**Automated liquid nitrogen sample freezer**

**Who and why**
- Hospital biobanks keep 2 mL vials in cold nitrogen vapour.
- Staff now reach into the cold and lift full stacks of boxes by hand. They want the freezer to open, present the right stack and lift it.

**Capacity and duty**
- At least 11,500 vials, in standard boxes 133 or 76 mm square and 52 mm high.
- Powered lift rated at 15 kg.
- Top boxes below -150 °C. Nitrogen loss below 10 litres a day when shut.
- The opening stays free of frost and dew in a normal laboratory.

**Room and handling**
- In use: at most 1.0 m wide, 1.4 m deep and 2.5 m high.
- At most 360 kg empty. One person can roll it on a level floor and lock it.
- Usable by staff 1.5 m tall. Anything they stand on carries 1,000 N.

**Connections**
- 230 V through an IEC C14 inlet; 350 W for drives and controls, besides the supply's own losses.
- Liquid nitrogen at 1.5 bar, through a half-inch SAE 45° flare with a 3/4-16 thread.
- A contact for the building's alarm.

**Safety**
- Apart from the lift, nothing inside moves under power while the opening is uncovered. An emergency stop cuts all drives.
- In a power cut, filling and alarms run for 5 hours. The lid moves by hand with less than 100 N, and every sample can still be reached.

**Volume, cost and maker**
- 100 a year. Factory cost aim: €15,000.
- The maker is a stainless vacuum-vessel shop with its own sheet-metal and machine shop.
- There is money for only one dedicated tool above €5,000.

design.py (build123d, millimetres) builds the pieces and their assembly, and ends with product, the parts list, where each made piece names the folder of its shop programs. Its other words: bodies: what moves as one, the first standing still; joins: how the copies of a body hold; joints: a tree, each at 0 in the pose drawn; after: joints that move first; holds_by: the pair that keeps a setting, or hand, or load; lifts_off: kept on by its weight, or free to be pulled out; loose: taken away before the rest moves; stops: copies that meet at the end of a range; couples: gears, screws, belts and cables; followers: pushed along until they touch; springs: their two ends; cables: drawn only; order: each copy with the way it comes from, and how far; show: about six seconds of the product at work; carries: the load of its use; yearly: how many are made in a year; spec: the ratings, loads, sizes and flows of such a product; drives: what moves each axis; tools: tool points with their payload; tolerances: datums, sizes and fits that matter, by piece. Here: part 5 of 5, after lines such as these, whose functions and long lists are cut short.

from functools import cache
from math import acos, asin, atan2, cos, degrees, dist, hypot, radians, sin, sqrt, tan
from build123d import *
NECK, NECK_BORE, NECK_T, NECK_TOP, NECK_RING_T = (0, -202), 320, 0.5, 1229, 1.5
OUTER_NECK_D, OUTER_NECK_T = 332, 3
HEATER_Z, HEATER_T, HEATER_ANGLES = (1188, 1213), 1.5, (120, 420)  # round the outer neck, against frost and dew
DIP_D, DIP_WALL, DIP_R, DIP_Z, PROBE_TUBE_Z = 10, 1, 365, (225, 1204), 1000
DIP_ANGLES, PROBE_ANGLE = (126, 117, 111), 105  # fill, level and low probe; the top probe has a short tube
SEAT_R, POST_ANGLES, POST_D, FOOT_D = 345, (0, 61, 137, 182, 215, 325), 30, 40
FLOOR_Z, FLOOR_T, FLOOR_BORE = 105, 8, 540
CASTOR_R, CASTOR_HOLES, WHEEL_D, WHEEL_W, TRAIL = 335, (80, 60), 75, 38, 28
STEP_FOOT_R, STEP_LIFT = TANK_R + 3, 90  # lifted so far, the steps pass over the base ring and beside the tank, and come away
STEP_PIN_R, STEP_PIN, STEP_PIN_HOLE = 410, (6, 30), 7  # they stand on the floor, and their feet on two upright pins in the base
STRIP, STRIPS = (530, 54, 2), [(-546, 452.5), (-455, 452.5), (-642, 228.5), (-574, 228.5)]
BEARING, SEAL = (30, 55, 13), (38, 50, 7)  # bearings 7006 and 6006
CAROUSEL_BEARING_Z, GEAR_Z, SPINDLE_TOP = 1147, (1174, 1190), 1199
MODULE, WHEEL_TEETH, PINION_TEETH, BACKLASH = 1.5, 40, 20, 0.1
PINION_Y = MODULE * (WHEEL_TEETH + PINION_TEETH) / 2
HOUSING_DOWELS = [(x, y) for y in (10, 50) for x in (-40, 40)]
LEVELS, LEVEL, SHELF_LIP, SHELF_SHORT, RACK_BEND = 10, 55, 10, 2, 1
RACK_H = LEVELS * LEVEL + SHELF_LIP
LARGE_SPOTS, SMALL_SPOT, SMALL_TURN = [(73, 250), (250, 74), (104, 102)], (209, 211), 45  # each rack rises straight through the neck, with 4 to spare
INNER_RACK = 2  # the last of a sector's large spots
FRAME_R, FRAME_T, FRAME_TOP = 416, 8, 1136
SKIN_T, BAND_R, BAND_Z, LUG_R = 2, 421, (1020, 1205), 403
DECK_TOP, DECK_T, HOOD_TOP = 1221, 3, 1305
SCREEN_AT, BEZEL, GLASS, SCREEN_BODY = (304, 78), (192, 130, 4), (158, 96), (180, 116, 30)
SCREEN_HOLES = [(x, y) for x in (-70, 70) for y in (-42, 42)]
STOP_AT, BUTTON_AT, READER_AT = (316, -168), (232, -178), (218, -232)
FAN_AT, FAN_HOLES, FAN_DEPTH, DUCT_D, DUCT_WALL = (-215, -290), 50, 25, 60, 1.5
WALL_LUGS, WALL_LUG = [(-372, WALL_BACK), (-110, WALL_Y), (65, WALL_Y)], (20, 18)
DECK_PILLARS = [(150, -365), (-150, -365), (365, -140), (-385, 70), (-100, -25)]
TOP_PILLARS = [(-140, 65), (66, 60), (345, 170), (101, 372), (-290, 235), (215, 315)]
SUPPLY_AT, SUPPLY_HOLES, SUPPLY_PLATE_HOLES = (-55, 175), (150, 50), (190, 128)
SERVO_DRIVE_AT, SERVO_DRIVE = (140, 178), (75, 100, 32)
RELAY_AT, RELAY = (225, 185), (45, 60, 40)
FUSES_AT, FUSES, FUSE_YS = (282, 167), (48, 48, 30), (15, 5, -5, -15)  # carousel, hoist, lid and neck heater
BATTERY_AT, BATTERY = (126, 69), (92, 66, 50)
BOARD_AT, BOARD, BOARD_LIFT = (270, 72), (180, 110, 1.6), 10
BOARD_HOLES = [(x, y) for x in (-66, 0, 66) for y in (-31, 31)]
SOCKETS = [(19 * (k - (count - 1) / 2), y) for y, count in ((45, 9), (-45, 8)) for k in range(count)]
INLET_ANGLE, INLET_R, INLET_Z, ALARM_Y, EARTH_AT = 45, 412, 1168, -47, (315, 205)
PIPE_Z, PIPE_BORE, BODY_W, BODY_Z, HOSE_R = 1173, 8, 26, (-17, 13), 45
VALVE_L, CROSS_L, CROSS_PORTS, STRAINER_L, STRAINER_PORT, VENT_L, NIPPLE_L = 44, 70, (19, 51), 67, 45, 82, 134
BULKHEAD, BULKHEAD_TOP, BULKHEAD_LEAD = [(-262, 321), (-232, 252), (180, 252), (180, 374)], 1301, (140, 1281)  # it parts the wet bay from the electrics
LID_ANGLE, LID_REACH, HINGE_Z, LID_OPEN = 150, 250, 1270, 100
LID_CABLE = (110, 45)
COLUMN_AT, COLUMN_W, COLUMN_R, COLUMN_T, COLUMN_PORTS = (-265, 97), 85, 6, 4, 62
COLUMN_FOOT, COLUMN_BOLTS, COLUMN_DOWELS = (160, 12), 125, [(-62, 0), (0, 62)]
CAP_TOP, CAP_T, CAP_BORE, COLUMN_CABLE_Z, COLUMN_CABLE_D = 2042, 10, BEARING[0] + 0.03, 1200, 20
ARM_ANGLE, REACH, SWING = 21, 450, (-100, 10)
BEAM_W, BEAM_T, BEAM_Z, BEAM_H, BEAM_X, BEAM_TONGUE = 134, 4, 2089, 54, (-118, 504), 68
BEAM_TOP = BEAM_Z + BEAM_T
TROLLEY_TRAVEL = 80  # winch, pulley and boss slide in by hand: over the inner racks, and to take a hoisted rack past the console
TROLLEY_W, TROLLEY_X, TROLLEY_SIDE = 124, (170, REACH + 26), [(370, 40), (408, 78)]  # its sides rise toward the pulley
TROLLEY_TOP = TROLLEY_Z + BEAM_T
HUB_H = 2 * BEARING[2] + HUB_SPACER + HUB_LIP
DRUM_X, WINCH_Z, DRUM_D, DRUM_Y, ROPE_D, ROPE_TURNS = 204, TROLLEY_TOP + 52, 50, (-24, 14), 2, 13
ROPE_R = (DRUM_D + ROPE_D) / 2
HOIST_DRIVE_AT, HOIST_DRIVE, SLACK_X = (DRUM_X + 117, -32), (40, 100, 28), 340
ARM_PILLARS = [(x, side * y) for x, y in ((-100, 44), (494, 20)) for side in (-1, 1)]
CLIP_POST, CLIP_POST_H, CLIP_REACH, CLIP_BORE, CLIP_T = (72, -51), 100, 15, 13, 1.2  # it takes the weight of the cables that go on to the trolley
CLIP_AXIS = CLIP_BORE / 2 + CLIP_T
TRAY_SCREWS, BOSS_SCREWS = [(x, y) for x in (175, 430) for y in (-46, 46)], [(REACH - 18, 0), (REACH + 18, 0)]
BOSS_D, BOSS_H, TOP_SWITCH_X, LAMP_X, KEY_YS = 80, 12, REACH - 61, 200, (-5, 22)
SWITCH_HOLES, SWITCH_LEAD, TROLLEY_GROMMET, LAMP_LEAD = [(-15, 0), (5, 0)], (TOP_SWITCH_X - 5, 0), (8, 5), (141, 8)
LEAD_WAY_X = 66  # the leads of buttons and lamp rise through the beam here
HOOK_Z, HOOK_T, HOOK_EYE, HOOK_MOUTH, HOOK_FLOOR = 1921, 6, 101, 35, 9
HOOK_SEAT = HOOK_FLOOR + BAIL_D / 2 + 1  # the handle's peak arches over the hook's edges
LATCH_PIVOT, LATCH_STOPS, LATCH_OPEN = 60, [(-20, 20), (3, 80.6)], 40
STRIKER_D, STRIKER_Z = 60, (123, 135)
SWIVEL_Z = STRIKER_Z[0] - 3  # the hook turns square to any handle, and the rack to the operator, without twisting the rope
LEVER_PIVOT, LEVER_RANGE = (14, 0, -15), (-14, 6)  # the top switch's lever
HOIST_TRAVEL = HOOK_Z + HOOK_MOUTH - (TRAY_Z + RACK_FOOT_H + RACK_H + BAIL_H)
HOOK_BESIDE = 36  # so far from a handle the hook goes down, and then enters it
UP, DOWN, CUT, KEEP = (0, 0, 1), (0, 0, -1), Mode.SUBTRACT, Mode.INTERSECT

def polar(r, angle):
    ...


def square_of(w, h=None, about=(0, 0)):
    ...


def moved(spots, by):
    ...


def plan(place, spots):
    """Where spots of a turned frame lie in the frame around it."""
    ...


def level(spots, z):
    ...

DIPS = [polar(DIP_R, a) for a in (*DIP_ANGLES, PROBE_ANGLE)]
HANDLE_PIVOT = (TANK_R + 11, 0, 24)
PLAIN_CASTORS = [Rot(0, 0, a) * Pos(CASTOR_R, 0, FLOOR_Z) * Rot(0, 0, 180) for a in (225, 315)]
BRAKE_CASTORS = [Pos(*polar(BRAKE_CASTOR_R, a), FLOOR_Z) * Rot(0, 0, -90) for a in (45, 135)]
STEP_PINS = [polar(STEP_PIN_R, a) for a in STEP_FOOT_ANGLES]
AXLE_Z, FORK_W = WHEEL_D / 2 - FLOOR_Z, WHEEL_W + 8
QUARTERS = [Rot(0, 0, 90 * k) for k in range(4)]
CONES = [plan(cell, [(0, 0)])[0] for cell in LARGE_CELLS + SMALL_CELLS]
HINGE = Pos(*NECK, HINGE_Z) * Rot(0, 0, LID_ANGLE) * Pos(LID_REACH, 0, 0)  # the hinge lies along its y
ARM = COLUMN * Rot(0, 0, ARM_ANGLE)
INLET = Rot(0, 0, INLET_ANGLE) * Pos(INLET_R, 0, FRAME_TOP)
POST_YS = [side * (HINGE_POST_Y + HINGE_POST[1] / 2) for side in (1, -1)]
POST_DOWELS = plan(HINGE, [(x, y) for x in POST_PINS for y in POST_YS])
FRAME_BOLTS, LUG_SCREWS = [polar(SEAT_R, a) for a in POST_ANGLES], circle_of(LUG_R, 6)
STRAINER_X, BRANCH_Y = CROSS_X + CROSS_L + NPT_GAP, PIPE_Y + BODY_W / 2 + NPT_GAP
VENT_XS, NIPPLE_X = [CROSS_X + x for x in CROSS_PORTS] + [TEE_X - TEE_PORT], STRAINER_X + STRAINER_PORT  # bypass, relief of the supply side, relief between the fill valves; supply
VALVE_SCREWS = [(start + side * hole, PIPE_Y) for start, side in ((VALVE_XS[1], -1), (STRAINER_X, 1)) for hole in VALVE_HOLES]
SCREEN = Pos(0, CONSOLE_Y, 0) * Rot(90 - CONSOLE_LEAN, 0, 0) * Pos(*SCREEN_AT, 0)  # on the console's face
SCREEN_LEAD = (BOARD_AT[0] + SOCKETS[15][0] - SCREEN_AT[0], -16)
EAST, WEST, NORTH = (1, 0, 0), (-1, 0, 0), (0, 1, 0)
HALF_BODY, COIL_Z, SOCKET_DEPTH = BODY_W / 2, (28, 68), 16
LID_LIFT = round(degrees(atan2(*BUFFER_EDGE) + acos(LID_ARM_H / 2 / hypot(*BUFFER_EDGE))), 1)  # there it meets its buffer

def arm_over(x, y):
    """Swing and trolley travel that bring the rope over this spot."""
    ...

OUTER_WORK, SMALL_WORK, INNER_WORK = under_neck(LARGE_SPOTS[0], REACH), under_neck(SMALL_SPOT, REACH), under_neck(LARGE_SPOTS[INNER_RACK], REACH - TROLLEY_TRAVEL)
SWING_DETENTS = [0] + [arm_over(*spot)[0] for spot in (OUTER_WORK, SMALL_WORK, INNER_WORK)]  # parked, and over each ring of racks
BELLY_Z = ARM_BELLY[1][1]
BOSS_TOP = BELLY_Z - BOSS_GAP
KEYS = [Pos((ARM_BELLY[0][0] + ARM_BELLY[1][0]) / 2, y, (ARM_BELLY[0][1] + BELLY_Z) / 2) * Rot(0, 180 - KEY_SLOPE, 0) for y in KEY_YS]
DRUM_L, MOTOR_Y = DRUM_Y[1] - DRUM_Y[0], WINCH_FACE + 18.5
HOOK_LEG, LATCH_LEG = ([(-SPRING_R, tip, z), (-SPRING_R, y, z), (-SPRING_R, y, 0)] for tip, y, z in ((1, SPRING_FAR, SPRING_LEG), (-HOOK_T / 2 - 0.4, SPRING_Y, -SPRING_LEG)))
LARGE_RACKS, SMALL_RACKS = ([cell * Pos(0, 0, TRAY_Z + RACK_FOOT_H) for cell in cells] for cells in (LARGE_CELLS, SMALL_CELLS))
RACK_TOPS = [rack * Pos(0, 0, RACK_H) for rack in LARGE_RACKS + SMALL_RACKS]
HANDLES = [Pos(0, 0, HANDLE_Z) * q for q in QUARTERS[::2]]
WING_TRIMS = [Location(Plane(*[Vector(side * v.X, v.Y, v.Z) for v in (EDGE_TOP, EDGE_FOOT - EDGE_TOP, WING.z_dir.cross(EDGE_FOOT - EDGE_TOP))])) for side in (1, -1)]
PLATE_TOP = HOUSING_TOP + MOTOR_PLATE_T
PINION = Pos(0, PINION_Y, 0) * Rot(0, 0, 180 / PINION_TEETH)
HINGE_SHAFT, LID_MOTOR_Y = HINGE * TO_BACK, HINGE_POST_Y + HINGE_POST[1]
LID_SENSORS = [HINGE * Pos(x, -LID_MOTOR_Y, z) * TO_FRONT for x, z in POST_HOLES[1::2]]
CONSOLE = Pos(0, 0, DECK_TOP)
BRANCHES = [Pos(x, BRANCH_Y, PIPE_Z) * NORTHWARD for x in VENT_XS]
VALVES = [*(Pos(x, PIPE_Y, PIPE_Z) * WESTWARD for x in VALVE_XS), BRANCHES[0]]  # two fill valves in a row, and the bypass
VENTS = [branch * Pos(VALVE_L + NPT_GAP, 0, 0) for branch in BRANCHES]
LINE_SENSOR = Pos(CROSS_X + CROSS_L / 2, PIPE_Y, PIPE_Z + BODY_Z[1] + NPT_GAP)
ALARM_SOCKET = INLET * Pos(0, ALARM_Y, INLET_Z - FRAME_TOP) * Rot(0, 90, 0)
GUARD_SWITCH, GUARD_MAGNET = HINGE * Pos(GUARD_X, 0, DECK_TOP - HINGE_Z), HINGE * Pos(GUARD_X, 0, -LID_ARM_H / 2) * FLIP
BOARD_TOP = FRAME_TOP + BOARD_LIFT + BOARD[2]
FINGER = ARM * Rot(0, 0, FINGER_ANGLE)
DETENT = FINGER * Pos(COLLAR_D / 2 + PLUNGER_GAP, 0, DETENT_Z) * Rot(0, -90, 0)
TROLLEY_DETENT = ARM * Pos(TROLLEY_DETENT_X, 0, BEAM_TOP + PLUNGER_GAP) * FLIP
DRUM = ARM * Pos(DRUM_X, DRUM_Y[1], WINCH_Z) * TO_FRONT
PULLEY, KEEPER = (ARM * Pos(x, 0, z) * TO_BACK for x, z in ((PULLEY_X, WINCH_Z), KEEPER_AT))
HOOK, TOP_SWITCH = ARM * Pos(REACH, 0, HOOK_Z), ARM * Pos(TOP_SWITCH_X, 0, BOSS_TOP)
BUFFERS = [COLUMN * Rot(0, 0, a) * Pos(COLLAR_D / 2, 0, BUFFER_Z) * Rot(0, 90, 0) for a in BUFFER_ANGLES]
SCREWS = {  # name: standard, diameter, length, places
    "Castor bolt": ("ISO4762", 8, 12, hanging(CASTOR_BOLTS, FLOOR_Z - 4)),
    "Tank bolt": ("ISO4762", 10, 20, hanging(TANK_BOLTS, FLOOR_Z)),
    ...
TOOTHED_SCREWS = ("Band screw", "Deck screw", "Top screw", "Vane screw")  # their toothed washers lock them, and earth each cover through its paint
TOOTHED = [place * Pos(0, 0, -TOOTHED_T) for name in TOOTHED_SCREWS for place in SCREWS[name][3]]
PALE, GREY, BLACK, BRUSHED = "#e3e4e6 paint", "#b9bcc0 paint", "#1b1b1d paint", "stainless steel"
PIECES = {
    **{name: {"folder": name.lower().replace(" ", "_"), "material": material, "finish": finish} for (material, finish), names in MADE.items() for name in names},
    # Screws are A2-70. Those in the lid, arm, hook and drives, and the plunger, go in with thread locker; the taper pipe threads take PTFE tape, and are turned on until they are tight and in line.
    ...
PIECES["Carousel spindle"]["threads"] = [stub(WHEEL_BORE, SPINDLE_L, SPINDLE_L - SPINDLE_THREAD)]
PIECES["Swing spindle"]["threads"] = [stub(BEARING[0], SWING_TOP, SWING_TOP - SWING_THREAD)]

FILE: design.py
COUNTS = {
    **{name: len(places) for name, (*_, places) in SCREWS.items()},
    **dict.fromkeys(["Tank foot", "Divider"], len(QUARTERS)),
    **dict.fromkeys(["Castor plate", "Castor fork", "Castor wheel", "Brake castor fork", "Brake castor wheel"], len(BRAKE_CASTORS)),
    "Rack cone": len(CONES), "Wall lug": len(WALL_LUGS), "Valve washer": len(VALVE_SCREWS), "Vent elbow": len(VENTS), "Relief valve": len(BRANCHES[1:]), "Post dowel": len(POST_DOWELS),
    **dict.fromkeys(["Step foot", "Step pin", "Step shoe", "Wing trim", "Handle plate", "Handle bail", "Handle grip", "Carousel bearing inner", "Carousel bearing outer", "Swing bearing inner", "Swing bearing outer", "Stop pin",
                     "Column dowel", "Hinge post", "Hinge bush", "Lid sensor", "Swing buffer", "Hoist button", "Hoist button nut", "Trolley slider", "Boss slider", "Slider washer", "Switch standoff"], 2),
    "Tread strip": len(STRIPS), "Dip tube": len(DIP_ANGLES), "Frame post": len(POST_ANGLES), "Deck pillar": len(DECK_PILLARS), "Top pillar": len(TOP_PILLARS), "Band lug": len(LUG_SCREWS),
    "Board standoff": len(BOARD_HOLES), "Board plug": len(SOCKETS), "Solenoid valve": len(VALVES), "Valve coil": len(VALVES), "Arm pillar": len(ARM_PILLARS),
    "Dip bellows": len(DIPS), "Housing dowel": len(HOUSING_DOWELS), "Toothed washer": len(TOOTHED), "Column nut": len(square_of(COLUMN_BOLTS)),
    "Clinch standoff": len(TRAY_SCREWS), "Screen standoff": len(SCREEN_HOLES), "Cryobox": LEVELS,
}


def every(*names):
    """All copies of these pieces; a name with its number stands for that copy alone."""
    return [copy for name in names for copy in ([name] if "-" in name or "@" in name else [f"{name}-{k + 1}" for k in range(COUNTS.get(name, 1))])]


def rack_parts(k):
    """Frame, shelves, foot, handle and rod of a rack; the large ones come first."""
    size, n = ("Large", k) if k < len(LARGE_RACKS) else ("Small", k - len(LARGE_RACKS))
    shelves = [f"{size} shelf-{n * LEVELS + j + 1}" for j in range(LEVELS)] + [f"{size} rack top-{n + 1}"]
    return f"{size} rack-{n + 1}", shelves, f"{size} rack foot-{n + 1}", f"Rack handle-{k + 1}", f"Retaining rod-{k + 1}"


RACKS = [rack_parts(k) for k in range(len(RACK_TOPS))]
STORED_RACKS = RACKS[:INNER_RACK] + RACKS[INNER_RACK + 1:]


def rack_copies(racks):
    return [copy for frame, shelves, *rest in racks for copy in (frame, *shelves, *rest)]


def joined(how, to, *names):
    return [[copy, other, how] for other in every(to) for copy in every(*names)]


def paired(how, one, other):
    return [[a, b, how] for a, b in zip(every(one), every(other))]


def at(place, *spot):
    return [round(v, 3) for v in (place * Pos(*spot)).position]


def way(place, *direction):
    return [round(v, 6) for v in (place * Pos(*direction)).position - place.position]


JOINS = [
    *joined("weld", "Base band", "Base floor", "Front ledge", "Rear ledge"),
    *joined("press", "Base floor", "Step pin"),
    *joined("weld", "Right step side", "Upper tread", "Lower tread", "Step foot-1"),
    *joined("weld", "Left step side", "Upper tread", "Lower tread", "Step foot-2"),
    *joined("glue", "Right step side", "Step shoe-1", "Wing trim-1"),
    *joined("glue", "Left step side", "Step shoe-2", "Wing trim-2"),
    *joined("glue", "Upper tread", "Tread strip-1", "Tread strip-2"),
    *joined("glue", "Lower tread", "Tread strip-3", "Tread strip-4"),
    *joined("weld", "Outer shell", "Outer bottom head", "Outer top head", "Handle plate"),
    *paired("crimp", "Handle grip", "Handle bail"),  # fast on each other as sold
    *joined("weld", "Outer bottom head", "Steady socket", "Tank foot"),
    *joined("weld", "Outer top head", "Outer neck", "Dip bellows", "Vacuum port", "Frame post", "Bellows"),
    *[[cuff, tube, "weld"] for cuff, tube in zip(every("Dip bellows"), every("Dip tube", "Probe tube"))],
    *joined("weld", "Inner shell", "Inner bottom head", "Inner top head", "Dip bracket"),
    *joined("weld", "Inner bottom head", "Pedestal"),
    *joined("weld", "Inner top head", "Neck collar", "Dip tube", "Probe tube", "Well tube"),
    *joined("weld", "Well floor", "Well tube", "Bellows"),
    *joined("weld", "Neck flare", "Inner neck", "Neck collar"),
    *joined("weld", "Neck ring", "Inner neck", "Outer neck"),
    *joined("glue", "Outer neck", "Neck heater"),
    *joined("press", "Pedestal", "Guide bush"),
    *joined("glue", "Steady socket", "Steady"),
    *joined("snap", "Pedestal", "Bush circlip"),
    *joined("glue", "Inner bottom head", "Adsorbent pack"),  # taped on
    *joined("glue", "Inner shell", "Insulation blanket"),  # wound and taped
    *joined("weld", "Tray hub", "Tray screw"),  # a tack on each head, since nobody can reach them again
    *joined("weld", "Deck frame", "Column nut", "Bulkhead"),
    *joined("snap", "Bulkhead", "Bulkhead grommet"),
    *joined("glue", "Pipe cross", "Valve lagging"),
    *joined("glue", "Deck frame", "Fog duct"),
    *joined("snap", "Console back", "Console grommet"),
    *joined("weld", "Tray", "Skirt", "Divider", "Rack cone"),
    *joined("weld", "Sector plate", "Divider", "Skirt"),
    *joined("weld", "Shaft tube", "Tray hub", "Carousel spindle"),
    *joined("glue", "Carousel spindle", "Encoder magnet"),
    *joined("press", "Gear housing", "Shaft seal", "Carousel bearing outer", "Housing dowel"),
    *joined("press", "Carousel spindle", "Carousel bearing inner", "Wheel key"),
    *[join for frame, shelves, foot, handle, rod in RACKS for join in joined("weld", frame, *shelves, foot) + joined("weld", shelves[-1], handle) + joined("rests", shelves[-1], rod)],
    *joined("rests", "Tray", *[foot for _, _, foot, *_ in STORED_RACKS]),
    *[[box, shelf, "rests"] for box, shelf in zip(every("Cryobox"), RACKS[INNER_RACK][1])],
    *joined("weld", "Band", "Band lug"),
    *joined("weld", "Deck", "Rim", "Console cheek"),
    *joined("weld", "Hood wall", "Wall lug"),
    *joined("snap", "Top cover", "Release plug"),
    *joined("weld", "Console", "Console back", "Console cheek", "Rim"),
    *joined("weld", "Hinge cover top", "Hinge cover side", "Hinge cover rear", "Hinge cover back"),
    *joined("glue", "Screen", "Screen glass"),
    *joined("glue", "Deck", "Card reader"),
    *joined("snap", "Deck", "Deck grommet"),
    *joined("snap", "Column", "Column grommet"),
    *joined("snap", "Trolley", "Trolley grommet"),
    *joined("snap", "Inlet panel", "Mains inlet"),
    *joined("solder", "Controller board", "Board plug"),  # the header is soldered, and the plug pulls off it
    *joined("crimp", "Fill hose", "Fill elbow", "Dip tube-1"),  # ferrules under nuts that undo
    ["Level sensor-1", "Dip tube-2", "crimp"], ["Temperature probe-1", "Dip tube-3", "crimp"], ["Top probe-1", "Probe tube-1", "crimp"],
    *joined("glue", "Lid plug", "Lid cover", "Lid gasket"),
    *paired("press", "Hinge bush", "Hinge post"),
    *[[dowel, f"Hinge post-{k % len(POST_YS) + 1}", "press"] for k, dowel in enumerate(every("Post dowel"))],
    *joined("press", "Hinge shaft", "Hinge key"),
    *joined("press", "Lid pin", "Lid arm", "Hinge shaft"),
    *joined("press", "Column foot", "Column dowel"),
    *joined("press", "Column cap", "Collar dowel"),
    *joined("press", "Swing collar", "Stop pin"),
    *paired("glue", "Swing buffer", "Stop pin"),
    *joined("press", "Swing hub", "Swing bearing outer"),
    *joined("press", "Arm beam", "Clinch standoff"),
    *joined("weld", "Arm cover side", "Arm cover top"),
    *joined("weld", "Arm tray side", "Arm tray floor"),
    *joined("glue", "Arm tray floor", "Work lamp"),
    *joined("press", "Pulley", "Pulley bearing outer"),
    *joined("snap", "Pulley", "Pulley circlip"),
    *joined("linked", "Drum", "Wound rope"),
    *joined("rests", "Rope terminal", "Striker"),  # threaded on the rope before that is swaged
]

# ---------------------------------------------------------------- the product: order of assembly

def put(*names, by=UP, travel=60, **more):
    return {"put": every(*names), "from": list(by), "travel": travel, **more}


def group(name, *steps):
    return {"group": name, "steps": list(steps)}


def washers(screw):
    """The toothed washers under these screws."""
    owners = [name for name in TOOTHED_SCREWS for _ in SCREWS[name][3]]
    return [copy for copy, owner in zip(every("Toothed washer"), owners) if owner == screw]


def rack_group(k):
    (frame, shelves, foot, handle, rod), front = RACKS[k], way(RACK_TOPS[k], 0, -1, 0)
    boxes = [put("Cryobox", by=front, travel=160)] if k == INNER_RACK else []
    return group(f"rack {k + 1}", put(frame), put(*shelves, by=front, travel=160), put(foot, by=DOWN), put(handle), *boxes, put(rod, travel=RACK_H + 30))


HINGE_WAY, ARM_SIDE = way(HINGE, 0, 1, 0), way(ARM, 0, -1, 0)
BACK_WAY, ARM_FAR = way(HINGE, 0, -1, 0), way(ARM, 0, 1, 0)
ORDER = [
    put("Base floor"), put("Base band", travel=130), put("Front ledge", "Rear ledge"), put("Step pin", travel=100),
    put("Castor plate", "Castor fork", "Castor wheel", by=DOWN), put("Brake castor fork", "Brake castor wheel", by=DOWN), put("Castor bolt", by=DOWN, travel=120),
    group("carousel", put("Tray hub"), put("Shaft tube"), put("Tray", travel=900), put("Tray screw", by=DOWN), put("Rack cone"), put("Skirt", travel=950), put("Divider", travel=900), put("Sector plate", travel=320),
          put("Carousel spindle")),
    *[rack_group(k) for k in range(len(RACKS))],
    group("well", put("Well tube"), put("Well floor", by=DOWN), put("Bellows", travel=160)),
    group("neck", put("Neck flare"), put("Inner neck"), put("Neck collar", travel=230)),
    group("inner head", put("Inner top head"), put("@neck", by=DOWN, travel=260), put("@well", travel=160)),
    group("inner vessel", put("Inner bottom head"), put("Pedestal", travel=120), put("Guide bush"), put("Bush circlip"), put("Inner shell", travel=150), put("Dip bracket", travel=800), put("@carousel", travel=760),
          put(*[f"@rack {k + 1}" for k in range(len(RACKS))], travel=880), put("@inner head", travel=260), put("Dip tube", "Probe tube", travel=1020),
          put("Adsorbent pack", by=DOWN), {"put": every("Insulation blanket"), "in_place": "wound"}),
    group("tank", put("Outer bottom head"), put("Steady socket"), put("Tank foot", by=DOWN), put("Steady"), put("Outer shell"), put("@inner vessel", travel=930), put("Outer top head", travel=220),
          put("Outer neck", travel=200), put("Neck ring"), put("Vacuum port", "Frame post", "Dip bellows", travel=180), put("Plug seal"), put("Relief plug"),
          *[put(f"Handle plate-{k + 1}", f"Handle bail-{k + 1}", f"Handle grip-{k + 1}", by=way(place, 1, 0, 0)) for k, place in enumerate(HANDLES)]),
    put("@tank", travel=400), put("Tank bolt", by=DOWN), put("Sponge ring", travel=110),
    group("valves", put("Pipe cross"), put("Solenoid valve-2", "Valve coil-2", by=WEST), put("Relief tee", by=WEST), put("Solenoid valve-1", "Valve coil-1", by=WEST), put("Fill elbow", by=WEST), put("Strainer", by=EAST),
          put("Solenoid valve-3", "Valve coil-3", by=NORTH), put("Relief valve", by=NORTH), put("Line sensor"), put("Valve saddle", by=DOWN), put("Valve washer", by=DOWN), put("Valve screw", by=DOWN)),
    group("supply", put("Supply plate"), put("Power supply"), put("Supply screw", by=DOWN)),
    group("board", put("Controller board"), put("Board plug")),
    group("inlet", put("Inlet panel"), put("Mains inlet", by=way(INLET, 1, 0, 0))),
    group("deck frame", put("Deck frame"), put("Column nut", by=DOWN), put("Bulkhead"), put("Bulkhead grommet", by=(0, -1, 0)), put("Deck pillar", "Top pillar", "Hinge post", "Fog duct", "@supply"),
          put("@valves", travel=200), put("Saddle screw", travel=200), put("Post dowel", by=DOWN), put("Pillar screw", "Hinge post screw", by=DOWN), put("Hinge bush-1", by=BACK_WAY), put("Hinge bush-2", by=HINGE_WAY),
          put("Lid sensor", by=BACK_WAY, travel=15), put("Lid sensor screw", by=BACK_WAY, travel=15),
          put("Servo drive", "Safety relay", "Fuse block", "Backup battery", "Earth lug", "Board standoff"), put("@inlet"), put("Earth washer"), put("Module screw", "Earth screw"), put("@board"), put("Board screw")),
    put("@deck frame", travel=130), put("Frame bolt", "Level sensor", "Fill hose", travel=120), put("Temperature probe", "Top probe", travel=950), {"put": every("Valve lagging", "Neck heater"), "in_place": "wound"},
    group("band", put("Band"), put("Band lug", travel=100)), put("@band", travel=320), put(*washers("Band screw")), put("Band screw"),
    put("Inlet nipple", "Vent elbow", by=NORTH, travel=160), put("Muffler", by=DOWN), put("Alarm socket", by=way(INLET, 1, 0, 0)), put("Alarm socket nut", by=way(INLET, -1, 0, 0), travel=20),
    group("console", put("Console"), put("Console back", by=(0, 1, 0)), put("Console cheek", by=(-1, 0, 0))),
    group("fan", put("Fan grille"), put("Fog fan", by=DOWN), put("Fan screw")),
    group("screen", put("Screen", "Screen glass"), put("Screen standoff", by=way(SCREEN, 0, 0, -1))),
    group("hood", put("Deck"), put("Rim", travel=100), put("@console", travel=170), put("@screen", by=way(SCREEN, 0, 0, 1), travel=80), put("Screen screw", by=way(SCREEN, 0, 0, -1), travel=20),
          put("Console shoulder", by=(0, -1, 0)), put("Shoulder screw", by=DOWN, travel=90), put("Console grommet", by=way(SCREEN, 0, 0, -1), travel=20),
          put("Emergency stop", "Emergency stop cap", "Lid button", "Lid button cap", "Card reader", "Deck grommet"), put("Emergency stop nut", "Lid button nut", by=DOWN, travel=90)),
    put("@hood", travel=200), put(*washers("Deck screw"), "@fan"), put("Deck screw"),
    group("housing", put("Gear housing"), put("Shaft seal"), put("Carousel bearing inner-1", "Carousel bearing outer-1"), put("Carousel bearing inner-2", "Carousel bearing outer-2"), put("Housing dowel")),
    put("@housing", travel=180), {"put": every("Wheel key"), "path": [[8, 0, 0], [0, 0, 60]]}, put("Carousel wheel"), put("Carousel nut"), put("Encoder magnet"),
    group("carousel drive", put("Motor plate"), put("Carousel servo", "Carousel servo shaft"), put("Gearhead screw", by=DOWN), put("Pinion", by=DOWN), put("Pinion set screw", by=way(PINION, -1, 0, 0))),
    put("Encoder plate"), put("@carousel drive"), put("Housing bolt", travel=100), put("Carousel encoder"), put("Encoder screw"),
    group("column", put("Column"), put("Column grommet", by=(1, 0, 0)), put("Column foot", by=DOWN), put(*every("Column screw")[:4], "Column dowel", by=DOWN),
          group("cap", put("Column cap"), put("Swing spindle", by=DOWN, travel=150), put("Spindle screw", by=DOWN), put("Collar dowel")), put("@cap"), put(*every("Column screw")[4:])),
    put("@column", travel=180), put("Column bolt", travel=180),
    group("wall", put("Hood wall"), put("Wall lug", by=NORTH)), put("@wall", travel=100), put("Hatch"), put("Column collar", travel=1000), put("Panel screw"),
    group("lid", put("Lid arm"), put("Lid cover", by=DOWN), put("Lid screw", by=DOWN), put("Lid plug", by=DOWN), put("Lid gasket", by=DOWN, travel=150),
          put("Lid magnet", by=DOWN), put("Lid magnet screw", by=DOWN)),
    put("Lid safety switch"), put("Safety switch screw"), put("@lid", travel=220),
    group("hinge shaft", put("Hinge shaft"), put("Hinge key", by=way(HINGE, 1, 0, 0))), put("@hinge shaft", by=HINGE_WAY, travel=200), put("Lid pin"),
    put("Lid gearmotor", "Lid gearmotor output", by=HINGE_WAY), put("Lid motor screw", by=HINGE_WAY),
    put("Lid vane", by=BACK_WAY, travel=15), put(*washers("Vane screw"), by=BACK_WAY, travel=15), put("Vane screw", by=BACK_WAY, travel=15),
    group("hinge cover", put("Hinge cover top"), put("Hinge cover back", by=DOWN), put("Lid buffer", by=way(HINGE, -1, 0, 0)), put("Buffer screw", by=way(HINGE, 1, 0, 0)),
          put("Hinge cover side", travel=100), put("Hinge cover rear", travel=100)), put("@hinge cover", travel=100), put("Hinge cover screw"),
    {"put": every("Top cover"), "path": [[0, 0, 4], [0, 40, 0], [0, 0, 100]]}, put(*washers("Top screw")), put("Top screw", "Release plug"),
    put("Swing collar", travel=140), *[put(f"{name}-{k + 1}", by=way(place, 0, 0, 1)) for k, place in enumerate(BUFFERS) for name in ("Stop pin", "Swing buffer")],
    group("hub", put("Swing hub"), put("Swing bearing inner-2", "Swing bearing outer-2", by=DOWN), put("Swing spacer", by=DOWN), put("Swing bearing inner-1", "Swing bearing outer-1", by=DOWN)),
    group("winch", put("Hoist gearmotor", "Hoist gearmotor shaft"), put("Drum", by=ARM_SIDE), put("Drum washer", by=ARM_SIDE), put("Drum screw", by=ARM_SIDE),
          {"put": every("Wound rope"), "in_place": "wound"}, put("Rope washer", by=ARM_SIDE), put("Rope clamp screw", by=ARM_SIDE)),
    group("pulley", put("Pulley"), put("Pulley bearing inner", "Pulley bearing outer", by=ARM_FAR), put("Pulley circlip", by=ARM_FAR), put("Pulley axle", by=ARM_SIDE, travel=100), put("Pulley spacer", by=ARM_FAR, travel=80)),
    group("arm tray", put("Arm tray floor"), put("Arm tray side", travel=100), put("Work lamp", by=DOWN),
          put("Hoist button", "Up button cap", "Down button cap", by=way(ARM * KEYS[0], 0, 0, 1)), put("Hoist button nut", by=way(ARM * KEYS[0], 0, 0, -1), travel=20)),
    group("trolley", put("Trolley"), put("Trolley grommet"), put("Switch standoff", by=DOWN), put("@winch", "@pulley", "Hoist drive", "Slack rope switch", "Rope keeper", travel=100),
          put("Winch screw", "Slack switch screw", by=DOWN), put("Hoist drive screw", travel=100), put("Axle screw-1", "Keeper screw-1", by=ARM_FAR), put("Axle screw-2", "Keeper screw-2", by=ARM_SIDE)),
    group("arm", put("Arm beam"), put("Clinch standoff"), put("@hub", "Trolley slider", "Boss slider", "Arm pillar", "Clip post", travel=100), put("@trolley", travel=140),
          put("Hub screw", "Beam screw", "Stop finger", "Slider washer", "Root standoff", by=DOWN), put("Slider screw", by=DOWN), put("Finger screw", "Cable clip", travel=100), put("Clip screw"),
          put("Trolley plunger", "Trolley plunger ball", travel=100), put("Plunger nut", travel=100),
          put("@arm tray", by=DOWN, travel=100), put("Guide boss", "Arm tray screw", by=DOWN), put("Boss screw", by=DOWN), put("Top switch", "Top switch lever", by=DOWN), put("Switch screw", by=DOWN)),
    put("@arm", travel=140), put("Swing washer"), put("Swing nut"), put("Ball plunger", "Plunger ball", by=way(FINGER, 1, 0, 0)),
    group("arm cover", put("Arm cover side"), put("Arm cover top")), put("@arm cover", travel=150), put("Arm cover screw"),
    group("hook", put("Hook"), put("Latch", by=ARM_SIDE), put("Latch spring", by=ARM_SIDE), put("Latch pivot", "Latch stop", by=ARM_SIDE), put("Rope terminal", "Swivel fork"), put("Hook pin", by=ARM_SIDE), put("Striker")),
    put("@hook", by=DOWN),
    group("steps", put("Right step side"), put("Upper tread", "Lower tread", "Step foot-1", by=WEST), put("Left step side", by=WEST), put("Step foot-2", by=DOWN), put("Tread strip"),
          put("Step shoe", by=DOWN), *[put(copy, by=way(place, 0, 0, -1), travel=20) for copy, place in zip(every("Wing trim"), WING_TRIMS)]),
    {"put": ["@steps"], "path": [[0, 0, STEP_LIFT], [0, -500, 0]]},
]


# ---------------------------------------------------------------- the product: cables
def cable(d, finish, *corners, body=lambda point: "frame", bend=3.5):
    """A cable along its corners, each rounded to so many diameters."""
    points = [Vector(*c) for c in corners]
    ways = [(b - a).normalized() for a, b in zip(points, points[1:])]
    through = [(points[0], ways[0])]
    for p, u, v in zip(points[1:], ways, ways[1:]):
        cut = bend * d * tan(radians(u.get_angle(v)) / 2)
        through += [(p - u * cut, u), (p + v * cut, v)] if cut > 0.1 else [(p, u)]
    return {"d": d, "finish": finish, "through": [[body(p), [round(v, 2) for v in p], [round(v, 4) for v in u]] for p, u in through + [(points[-1], ways[-1])]]}


def over(start, z, *rest):
    """Corners of a run that leaves one terminal upright, goes level at z by the spots given, and meets another."""
    *via, end = rest
    return [start, *level([start[:2], *via, end[:2]], z), end]


def plug(k, aside=0):
    x, y = moved(SOCKETS, BOARD_AT)[k]
    return x + aside, y, BOARD_TOP + 20


def terminal(centre, size, side, y):
    return centre[0] + side * (size[0] / 2 - 8), centre[1] + y, FRAME_TOP + size[2]


def supply(y):
    return SUPPLY_AT[0] + 99, SUPPLY_AT[1] + y, FRAME_TOP + SKIN_T + 18


def relay(side, y):
    return terminal(RELAY_AT, RELAY, side, y)


def fuse(side, k):
    return terminal(FUSES_AT, FUSES, side, FUSE_YS[k])


def battery(side):
    return terminal(BATTERY_AT, BATTERY, side, -10)


def servo_drive(side, y):
    return terminal(SERVO_DRIVE_AT, SERVO_DRIVE, side, y)


def hoist_drive(side, x):
    return HOIST_DRIVE_AT[0] + x, HOIST_DRIVE_AT[1] + side * (HOIST_DRIVE[0] / 2 - 8), TROLLEY_TOP + HOIST_DRIVE[2]


def carrier(point):
    """The body on which a cable lies at this point."""
    if point.Z < CAP_TOP - 50:
        return "frame"
    return "trolley" if (ARM.inverse() * Pos(point)).position.X > TROLLEY_X[0] else "arm"


def in_arm(d, finish, *corners):
    return cable(d, finish, *[at(ARM, *c) for c in corners], body=carrier)


def to_trolley(lane, terminal_x):
    """Through the clip, and in a slack bight beside the drum to the hoist drive; the bight deepens as the trolley slides in."""
    (aside, above), end = polar(4.1, 270 + 72 * lane), hoist_drive(-1, terminal_x)
    y, z = CLIP_POST[1] + CLIP_REACH + aside, BEAM_TOP + CLIP_POST_H + CLIP_AXIS + above
    return [(CLIP_POST[0] - 40, y, z), (CLIP_POST[0] + 22, y, z), (TROLLEY_X[0] - 25, end[1] + aside, WINCH_Z + above), (*end[:2], WINCH_Z + 10 + 4 * lane), end]


def up_the_column(d, finish, corners, aside, run):
    """It hangs from the clip in the arm, and twists in the hollow spindle and the column."""
    rise = [(COLUMN_AT[0], COLUMN_AT[1] + aside, z) for z in (COLUMN_CABLE_Z, CAP_TOP - 400, CAP_TOP - 40, run[0][2])]
    return cable(d, finish, *corners, *rise, *[at(ARM, *point) for point in run], body=carrier)


POWER, SIGNAL, MOTOR = "black rubber", "grey rubber", "#d9741a rubber"
ROPE_TOP, ROPE_OUT, GROMMET = WINCH_Z + ROPE_R, BOSS_TOP - BOSS_H, plan(HINGE, [LID_CABLE])[0]
HEATER_LEAD = at(Pos(*NECK, sum(HEATER_Z) / 2), *polar(OUTER_NECK_D / 2 + HEATER_T, HEATER_ANGLES[1] - 15))
SCREEN_PLUG = at(CONSOLE * SCREEN, *SCREEN_LEAD, -SCREEN_BODY[2])
REAR_LOADS = [*[at(place, VALVE_L / 2, 0, COIL_Z[1]) for place in VALVES], at(LINE_SENSOR, 0, 0, 56), *level(DIPS[1:], DIP_Z[1] + 56)]
REAR_PLUGS = [plug(3), plug(4), plug(5), *[plug(k, aside) for k in (6, 7) for aside in (-4, 4)]]
REAR_LANES = moved([polar(4.7, a) for a in (60, 0, 120, 240, 300, 180)] + [(0, 0)], BULKHEAD_LEAD)  # side by side in the bulkhead's grommet
MAINS_Y = BULKHEAD[1][1] - 11
CABLES = [
    cable(ROPE_D, BRUSHED, at(ARM, DRUM_X, 0, ROPE_TOP), at(ARM, REACH, 0, ROPE_TOP), at(ARM, REACH, 0, ROPE_OUT), body=carrier, bend=ROPE_R / ROPE_D),
    cable(ROPE_D, BRUSHED, at(ARM, REACH, 0, ROPE_OUT), at(HOOK, 0, 0, STRIKER_Z[1] + 2), body=lambda point: "rope end" if point.Z < ROPE_OUT - 1 else "trolley"),
    cable(6, POWER, at(INLET, -24, 0, INLET_Z - FRAME_TOP), *level([(MAINS_Y, MAINS_Y), (190, MAINS_Y)], INLET_Z), *level([(120, MAINS_Y), (85, MAINS_Y), supply(35)[:2]], 1190), supply(35)),
    cable(3, "#8db52a rubber", *over(at(INLET, -16, 0, INLET_Z - FRAME_TOP + 13.5), 1200, (EARTH_AT[0] + 12, EARTH_AT[1], FRAME_TOP + 10))),
    cable(4, POWER, *over(supply(-35), 1210, battery(-1))),
    cable(4, POWER, *over(battery(1), 1210, plug(0))),
    cable(4, SIGNAL, *over(plug(8), 1190, (280, 180))[:-1], *[at(ALARM_SOCKET, 0, 0, z) for z in (-45, -12)]),
    cable(5, POWER, *over(supply(-15), 1215, relay(-1, -20))),
    cable(5, POWER, *over(relay(-1, 20), 1212, fuse(-1, 0))),
    cable(5, POWER, *over(supply(10), 1248, fuse(-1, 3))),
    cable(5, POWER, *over(fuse(1, 0), 1236, servo_drive(1, 35))),
    cable(4, POWER, *over(fuse(1, 2), 1218, plug(1))),

    cable(3, POWER, *over(fuse(1, 3), 1209, (200, 30), (182, -45), HEATER_LEAD)[:-2], (HEATER_LEAD[0] + 20, HEATER_LEAD[1] + 20, HEATER_LEAD[2]), HEATER_LEAD),
    cable(4, SIGNAL, *over(at(GUARD_SWITCH, 0, 0, 0), 1187, (-120, 10), (-70, 115), (60, 215), servo_drive(-1, 35))),
    cable(4, SIGNAL, *over((*STOP_AT, DECK_TOP - 38), 1165, (385, -60), (378, 110), plug(0))[:-2], (300, 160, 1200), *over(relay(1, 15), 1200, relay(1, 15))[2:]),
    cable(4, SIGNAL, *over(plug(2), 1240, servo_drive(1, -35))),
    *[cable(d, finish, servo_drive(-1, y), (*servo_drive(-1, y)[:2], 1275), (20, servo_drive(-1, y)[1], 1275)) for d, finish, y in ((6, MOTOR, -25), (5, SIGNAL, 5))],
    *[cable(4, SIGNAL, *over(start, z, (x, 215), (x, end[1]), end)) for start, (x, z), end in zip(REAR_PLUGS, REAR_LANES, REAR_LOADS)],
    up_the_column(5, POWER, [*over(fuse(1, 1), 1228, (150, 101), (-60, 101))[:-1], (-130, 101, COLUMN_CABLE_Z)], 4, to_trolley(0, -35)),
    up_the_column(4, SIGNAL, over(plug(9), COLUMN_CABLE_Z, (150, 94))[:-1], -3, to_trolley(4, -20)),
    cable(4, MOTOR, *over(plug(10), 1195, (160, 87), (-70, 87), (-110, 30), (-300, 30), (*GROMMET, HINGE_Z - 25)), at(HINGE, LID_CABLE[0], LID_MOTOR_Y, -25)),
    *[cable(3, SIGNAL, *over(plug(11, 4 * side), 1190, (165, 87 + 2 * side), (-70, 87 + 2 * side))[:-1], *level([(-112, 24 + 2 * side), end[:2]], 1180), end)
      for side, end in zip((-1, 1), [at(place, 0, -6, 3) for place in LID_SENSORS])],
    cable(3, SIGNAL, *over(plug(12), PLATE_TOP + 6.5, (150, 0), (10, 0))[:-1]),
    cable(4, SIGNAL, *over(plug(13), 1205, (200, -60), (190, -290), (60, -385), (-60, -385), (-160, FAN_AT[1] - 10), (FAN_AT[0] + 30, FAN_AT[1] - 10))[:-1]),
    cable(4, SIGNAL, *over(plug(14), 1190, (270, READER_AT[1]), (*READER_AT, DECK_TOP))),
    cable(5, SIGNAL, *over(plug(15), SCREEN_PLUG[2] - 26, SCREEN_PLUG)[:2], SCREEN_PLUG),
    cable(4, SIGNAL, *over(plug(16), 1181.5, (*BUTTON_AT, DECK_TOP - 25)), bend=3.2),
    *[in_arm(d, finish, *over(hoist_drive(1, x), WINCH_Z + 10, (HOIST_DRIVE_AT[0] + x, MOTOR_Y, TROLLEY_TOP + 23 + r))) for d, finish, x, r in ((5, MOTOR, -35, 21), (4, POWER, 15, 20), (4, SIGNAL, 43, 18))],
    *[in_arm(4, SIGNAL, at(key, -6, 0, -8), at(key, -16, 0, -8), (*at(key, -16, 0, -8)[:2], WINCH_Z - 20), *to_trolley(3 - k, 10 * k)) for k, key in enumerate(KEYS)],
    in_arm(4, SIGNAL, (LAMP_LEAD[0] + 9, LAMP_LEAD[1], BELLY_Z), *[(x, LAMP_LEAD[1], z) for x, z in ((LAMP_LEAD[0] - 8, BEAM_Z - 2), (LEAD_WAY_X - 4, BEAM_Z - 2), (LEAD_WAY_X - 4, WINCH_Z - 30))], *to_trolley(1, 28)),
    in_arm(4, SIGNAL, *over((*SWITCH_LEAD, BOSS_TOP), WINCH_Z - 6, hoist_drive(-1, 43))),
    in_arm(4, SIGNAL, *over((SLACK_X - 10, 0, TROLLEY_TOP + 50), WINCH_Z + 18, hoist_drive(1, -15))),
]

ROPE_PER_DEGREE = radians(ROPE_R)
WINCH_TURN, LIFT_OUT = HOIST_TRAVEL / ROPE_PER_DEGREE, HOIST_TRAVEL - HOOK_MOUTH + HOOK_SEAT
CAROUSEL_WORK = round(degrees(atan2(*INNER_WORK[::-1]) - atan2(*LARGE_SPOTS[INNER_RACK][::-1])) % 360, 2)
SWING_WORK, (SWING_BESIDE, TROLLEY_BESIDE) = SWING_DETENTS[-1], arm_over(*moved([INNER_WORK], polar(HOOK_BESIDE, CAROUSEL_WORK - 180))[0])
HOOK_TURN = CAROUSEL_WORK - 180 - ARM_ANGLE  # square to the handle
FORKS, WHEELS = every("Castor fork"), every("Castor wheel", "Brake castor wheel")
WHEEL_AXLES = [(fork, place * Pos(TRAIL, 0, AXLE_Z)) for fork, place in zip(FORKS, PLAIN_CASTORS)] + [("frame", place * Pos(0, 0, AXLE_Z)) for place in BRAKE_CASTORS]

product = {
    "name": "Automated liquid nitrogen sample freezer with rack hoist",
    "yearly": 100,
    "pieces": PIECES,
    "bodies": {
        "frame": every("Base floor"),
        "carousel": every("Tray", "Tray hub", "Tray screw", "Rack cone", "Skirt", "Divider", "Sector plate", "Shaft tube", "Carousel spindle", "Wheel key", "Carousel wheel", "Carousel nut", "Encoder magnet",
                          "Carousel bearing inner") + rack_copies(STORED_RACKS),
        "pinion": every("Pinion", "Pinion set screw", "Carousel servo shaft"),
        "rack": rack_copies([RACKS[INNER_RACK]]) + every("Cryobox"),
        "lid": every("Lid cover", "Lid plug", "Lid gasket", "Lid arm", "Lid screw", "Lid magnet", "Lid magnet screw", "Lid pin", "Hinge shaft", "Hinge key", "Lid vane", "Vane screw",
                     "Lid gearmotor output") + washers("Vane screw"),
        "arm": every("Arm beam", "Swing hub", "Swing bearing outer", "Hub screw", "Stop finger", "Finger screw", "Ball plunger", "Arm pillar", "Beam screw", "Clinch standoff", "Root standoff",
                     "Arm cover side", "Arm cover top", "Arm cover screw", "Arm tray side", "Arm tray floor", "Arm tray screw", "Hoist button", "Up button cap", "Down button cap", "Hoist button nut",
                     "Work lamp", "Clip post", "Cable clip", "Clip screw"),
        "trolley": every("Trolley", "Trolley slider", "Boss slider", "Slider washer", "Slider screw", "Trolley plunger", "Plunger nut", "Trolley grommet", "Switch standoff", "Top switch", "Switch screw",
                         "Guide boss", "Boss screw", "Hoist gearmotor", "Winch screw", "Hoist drive", "Hoist drive screw", "Slack rope switch", "Slack switch screw", "Pulley bearing inner", "Pulley axle",
                         "Pulley spacer", "Axle screw", "Rope keeper", "Keeper screw"),
        "trolley ball": every("Trolley plunger ball"),
        "switch lever": every("Top switch lever"),
        "plunger ball": every("Plunger ball"),
        "winch": every("Hoist gearmotor shaft", "Drum", "Drum washer", "Drum screw", "Rope clamp screw", "Rope washer", "Wound rope"),
        "pulley": every("Pulley", "Pulley bearing outer", "Pulley circlip"),
        "rope end": every("Rope terminal", "Striker"),
        "hook": every("Hook", "Swivel fork", "Hook pin", "Latch pivot", "Latch stop", "Latch spring"),
        "latch": every("Latch"),
        "steps": every("Right step side", "Left step side", "Upper tread", "Lower tread", "Step foot", "Tread strip", "Step shoe", "Wing trim"),
        **{copy: [copy] for copy in FORKS + WHEELS},
        **{bail: [bail, grip] for bail, grip in zip(every("Handle bail"), every("Handle grip"))},
    },
    "joins": JOINS,
    "joints": [
        {"name": "carousel", "type": "hinge", "on": "frame", "moves": "carousel", "at": [0, 0, CAROUSEL_BEARING_Z + BEARING[2]], "axis": list(UP)},
        {"name": "pinion", "type": "hinge", "on": "frame", "moves": "pinion", "at": [0, PINION_Y, PLATE_TOP], "axis": list(UP)},
        # The lid weighs under 10 N m, so the limiter holds it at any angle; 60 N at the rim, or 12 mbar in the tank, make it slip
        {"name": "lid", "type": "hinge", "on": "frame", "moves": "lid", "at": at(HINGE, 0, 0, 0), "axis": HINGE_WAY, "range": [0, LID_LIFT]},
        {"name": "swing", "type": "hinge", "on": "frame", "moves": "arm", "at": at(ARM, 0, 0, BEAM_TOP + HUB_H / 2), "axis": list(UP), "range": list(SWING), "holds_by": ["Plunger ball-1", "Swing collar-1"]},
        {"name": "detent", "type": "slide", "on": "arm", "moves": "plunger ball", "at": at(DETENT, 0, 0, 0), "axis": way(DETENT, 0, 0, -1), "range": [0, 1.8]},
        # It is pushed by its boss, and clicks in at either end. To park a hoisted rack, the arm is swung to the inner racks' detent, and the trolley slid in:
        # the rack then passes lid and console, however it hangs
        {"name": "trolley", "type": "slide", "on": "arm", "moves": "trolley", "at": at(ARM, *BOSS_SCREWS[0], BEAM_TOP), "axis": way(ARM, -1, 0, 0), "range": [0, TROLLEY_TRAVEL],
         "holds_by": ["Trolley plunger ball-1", "Arm beam-1"]},
        {"name": "trolley detent", "type": "slide", "on": "trolley", "moves": "trolley ball", "at": at(TROLLEY_DETENT, 0, 0, 0), "axis": list(UP), "range": [0, 1.8]},
        {"name": "winch", "type": "hinge", "on": "trolley", "moves": "winch", "at": at(DRUM, 0, 0, -10), "axis": ARM_FAR, "range": [0, WINCH_TURN],
         "after": {"carousel": CAROUSEL_WORK, "lid": LID_OPEN, "swing": SWING_BESIDE, "trolley": TROLLEY_BESIDE, "hook": HOOK_TURN}},
        {"name": "pulley", "type": "hinge", "on": "trolley", "moves": "pulley", "at": at(PULLEY, 0, 0, 0), "axis": ARM_FAR},
        {"name": "hoist", "type": "cord", "on": "trolley", "moves": "rope end", "at": at(ARM, REACH, 0, ROPE_OUT), "axis": list(DOWN), "range": [0, HOIST_TRAVEL]},
        {"name": "hook", "type": "hinge", "on": "rope end", "moves": "hook", "at": at(HOOK, 0, 0, SWIVEL_Z), "axis": list(UP)},
        {"name": "top switch", "type": "hinge", "on": "trolley", "moves": "switch lever", "at": at(TOP_SWITCH, *LEVER_PIVOT), "axis": ARM_FAR, "range": list(LEVER_RANGE)},
        # A finger opens the latch against its spring
        {"name": "latch", "type": "hinge", "on": "hook", "moves": "latch", "at": at(HOOK, 0, -HOOK_T / 2, LATCH_PIVOT), "axis": ARM_SIDE, "range": [0, LATCH_OPEN], "holds_by": "hand"},
        # Every rack rises plumb under the rope, at a detent of the swing: the outer and the small ones with the trolley out, the inner ones with it in.
        {"name": "rack", "type": "slide", "on": "carousel", "moves": "rack", "at": at(LARGE_RACKS[INNER_RACK], 0, 0, 0), "axis": list(UP), "range": [0, LIFT_OUT], "loose": True, "holds_by": "load",
         "after": {"carousel": CAROUSEL_WORK, "lid": LID_OPEN}},
        *[{"name": f"handle {k + 1}", "type": "hinge", "on": "frame", "moves": f"Handle bail-{k + 1}", "at": at(place, *HANDLE_PIVOT), "axis": way(place, 0, -1, 0), "range": [0, 90], "holds_by": "hand"}
          for k, place in enumerate(HANDLES)],
        # The steps slide up their pins, and are then free to be lifted over the base ring and carried away
        {"name": "steps", "type": "slide", "on": "frame", "moves": "steps", "at": [*STEP_PINS[0], FLOOR_Z + FLOOR_T], "axis": list(UP), "range": [0, STEP_PIN[1] - 2 * FLOOR_T], "lifts_off": True},
        *[{"name": f"swivel {k + 1}", "type": "hinge", "on": "frame", "moves": fork, "at": at(place, 0, 0, -15), "axis": list(UP)} for k, (place, fork) in enumerate(zip(PLAIN_CASTORS, FORKS))],
        *[{"name": f"wheel {k + 1}", "type": "hinge", "on": on, "moves": wheel, "at": at(axle, 0, 0, 0), "axis": way(axle, 0, 1, 0)} for k, ((on, axle), wheel) in enumerate(zip(WHEEL_AXLES, WHEELS))],
    ],
    "stops": [
        {"joint": "lid", "at": LID_LIFT, "between": ["Lid arm-1", "Lid buffer-1"]},
        {"joint": "swing", "at": SWING[0], "between": ["Stop finger-1", "Swing buffer-1"]},
        {"joint": "swing", "at": SWING[1], "between": ["Stop finger-1", "Swing buffer-2"]},
        {"joint": "trolley", "at": 0, "between": ["Boss slider-2", "Arm beam-1"]},
        {"joint": "trolley", "at": TROLLEY_TRAVEL, "between": ["Trolley slider-1", "Arm beam-1"]},
        *[{"joint": f"handle {k + 1}", "at": 90, "between": [f"Handle bail-{k + 1}", f"Handle plate-{k + 1}"]} for k in range(len(HANDLES))],
        {"joint": "latch", "at": 0, "between": ["Latch-1", "Latch stop-1"]},
        {"joint": "latch", "at": LATCH_OPEN, "between": ["Latch-1", "Latch stop-2"]},
    ],
    "springs": [{"copy": "Latch spring-1", "from": ["hook", at(HOOK * Pos(0, 0, LATCH_PIVOT), *HOOK_LEG[0])], "to": ["latch", at(HOOK * Pos(0, 0, LATCH_PIVOT), *LATCH_LEG[0])]}],
    "couples": [
        {"follows": "pinion", "drive": "carousel", "ratio": -WHEEL_TEETH / PINION_TEETH, "between": ["Pinion-1", "Carousel wheel-1"]},
        {"follows": "hoist", "drive": "winch", "ratio": ROPE_PER_DEGREE, "drum": "Drum-1"},
    ],
    "followers": [
        {"joint": "detent", "between": ["Plunger ball-1", "Swing collar-1"], "toward": -1},
        {"joint": "trolley detent", "between": ["Trolley plunger ball-1", "Arm beam-1"], "toward": -1},
        {"joint": "top switch", "between": ["Top switch lever-1", "Striker-1"], "toward": 1},
    ],
    "drives": [
        {"joint": "carousel", "by": ["Carousel servo-1", "Carousel servo shaft-1"], "rated": 28, "peak": 56, "speed": 15, "brake": True},
        {"joint": "lid", "by": ["Lid gearmotor-1", "Lid gearmotor output-1"], "rated": 14, "peak": 16, "speed": 15, "brake": True},
        {"joint": "winch", "by": ["Hoist gearmotor-1", "Hoist gearmotor shaft-1"], "rated": 5.5, "peak": 6.5, "speed": 220, "brake": True},  # on a snag its limiter slips, at 250 N on the rope
    ],
    # Each pair is set true and bolted as a matched set, and its dowel holes are then reamed through both pieces
    "tolerances": {"together": [["Gear housing", "Motor plate"], ["Gear housing", "Encoder plate"], ["Deck frame", "Column foot"]]},
    "tools": [{"on": "Hook-1", "at": at(HOOK, 0, 0, HOOK_SEAT), "payload_kg": 15}],
    # Mains, 230 V 1.8 A: switched and fused inlet to the supply; an earth wire to a screw of its own on the deck frame, which earths the covers.
    # Control rail, 24 V 3 A, from the supply through the back-up battery to the board; without mains it keeps filling, readings and alarms going for 6 hours.
    #   The board makes 5 V 0.5 A for its processor, the angle sensor and the card reader. Its switches work the two fill valves and the bypass valve
    #   (0.42 A each), the fog fan (0.1 A), its sounder, and its alarm relay, which drops on any alarm or loss of power; the relay's contact goes to the alarm socket.
    #   It reads the level sensor, the low and the top probe and the line sensor that ends the bypass (4 to 20 mA each), the battery's mains-failure contact,
    #   the two lid sensors, the angle sensor, the reader and the lid button, and feeds the screen (0.25 A, RS-485).
    # Heater rail, 24 V 0.42 A, from the supply through the fuse block's 1 A fuse to the neck heater.
    # Drive rail, 24 V 11 A, from the supply through the safety relay, which the emergency stop opens, to the fuse block. The axes move one at a time:
    #   carousel: 10 A fuse, servo drive (RS-485) to the servo, 5.5 A and 11 A peak, by a motor and brake cable and an encoder cable; with its brake lever pulled, it turns by hand.
    #   Both channels of the lid's safety switch go straight to this drive's safe torque off: unless the lid's plug is in the neck, the servo has no torque and its brake is on;
    #   lid: 2 A fuse, which guards the board's 1 mm track, and the board's H-bridge to the gearmotor, 1.2 A and 3 A at starting; it shuts only while its button is held;
    #   hoist: 7.5 A fuse, a power and a bus cable up the column to the hoist drive, which feeds motor (3.5 A, 7 A peak), brake and lamp,
    #   and reads the encoder, the up and down buttons, the top switch and the slack rope switch.
    "cables": CABLES,
    "order": ORDER,
    "show": [
        {"move": {"carousel": CAROUSEL_WORK}, "seconds": 1.2},
        {"move": {"lid": LID_OPEN}, "seconds": 1},
        {"move": {"swing": SWING_BESIDE, "trolley": TROLLEY_BESIDE, "hook": HOOK_TURN}, "seconds": 0.8},
        {"move": {"winch": WINCH_TURN, "pulley": WINCH_TURN, "latch": LATCH_OPEN}, "seconds": 1.4},
        {"move": {"swing": SWING_WORK, "trolley": TROLLEY_TRAVEL}, "seconds": 0.4},
        {"move": dict.fromkeys(["winch", "pulley"], LIFT_OUT / ROPE_PER_DEGREE), "seconds": 0.2},
        {"move": {"latch": 0}, "seconds": 0.2},
        {"move": {"winch": 0, "pulley": 0, "rack": LIFT_OUT}, "seconds": 1.8},
    ],
    "carries": [{"on": ["Tread strip-1", "Tread strip-2"], "newtons": 1000}, {"on": ["Tread strip-3", "Tread strip-4"], "newtons": 1000}],
    "spec": {
        "grams": 320000,
        "volts": 230,
        "watts": 350,
        "hot": {"Neck heater-1": 25},  # its thermostat keeps the neck above the room's dew point
        "flows": [{"of": "liquid nitrogen", "bar": 1.5, "in": [NIPPLE_X, BRANCH_Y + NIPPLE_L - 5, PIPE_Z], "out": [*DIPS[0], DIP_Z[0] + 5], "bore": 6}],
        "loads": [{"on": "Hook-1", "newtons": 150, "way": list(DOWN), "at": at(HOOK, 0, 0, HOOK_SEAT)}, {"in": "Lid cover-1", "bar": 0.01},  # the lid is vented
                  {"in": "Inner shell-1", "bar": 1}],  # against the vacuum
    },
}
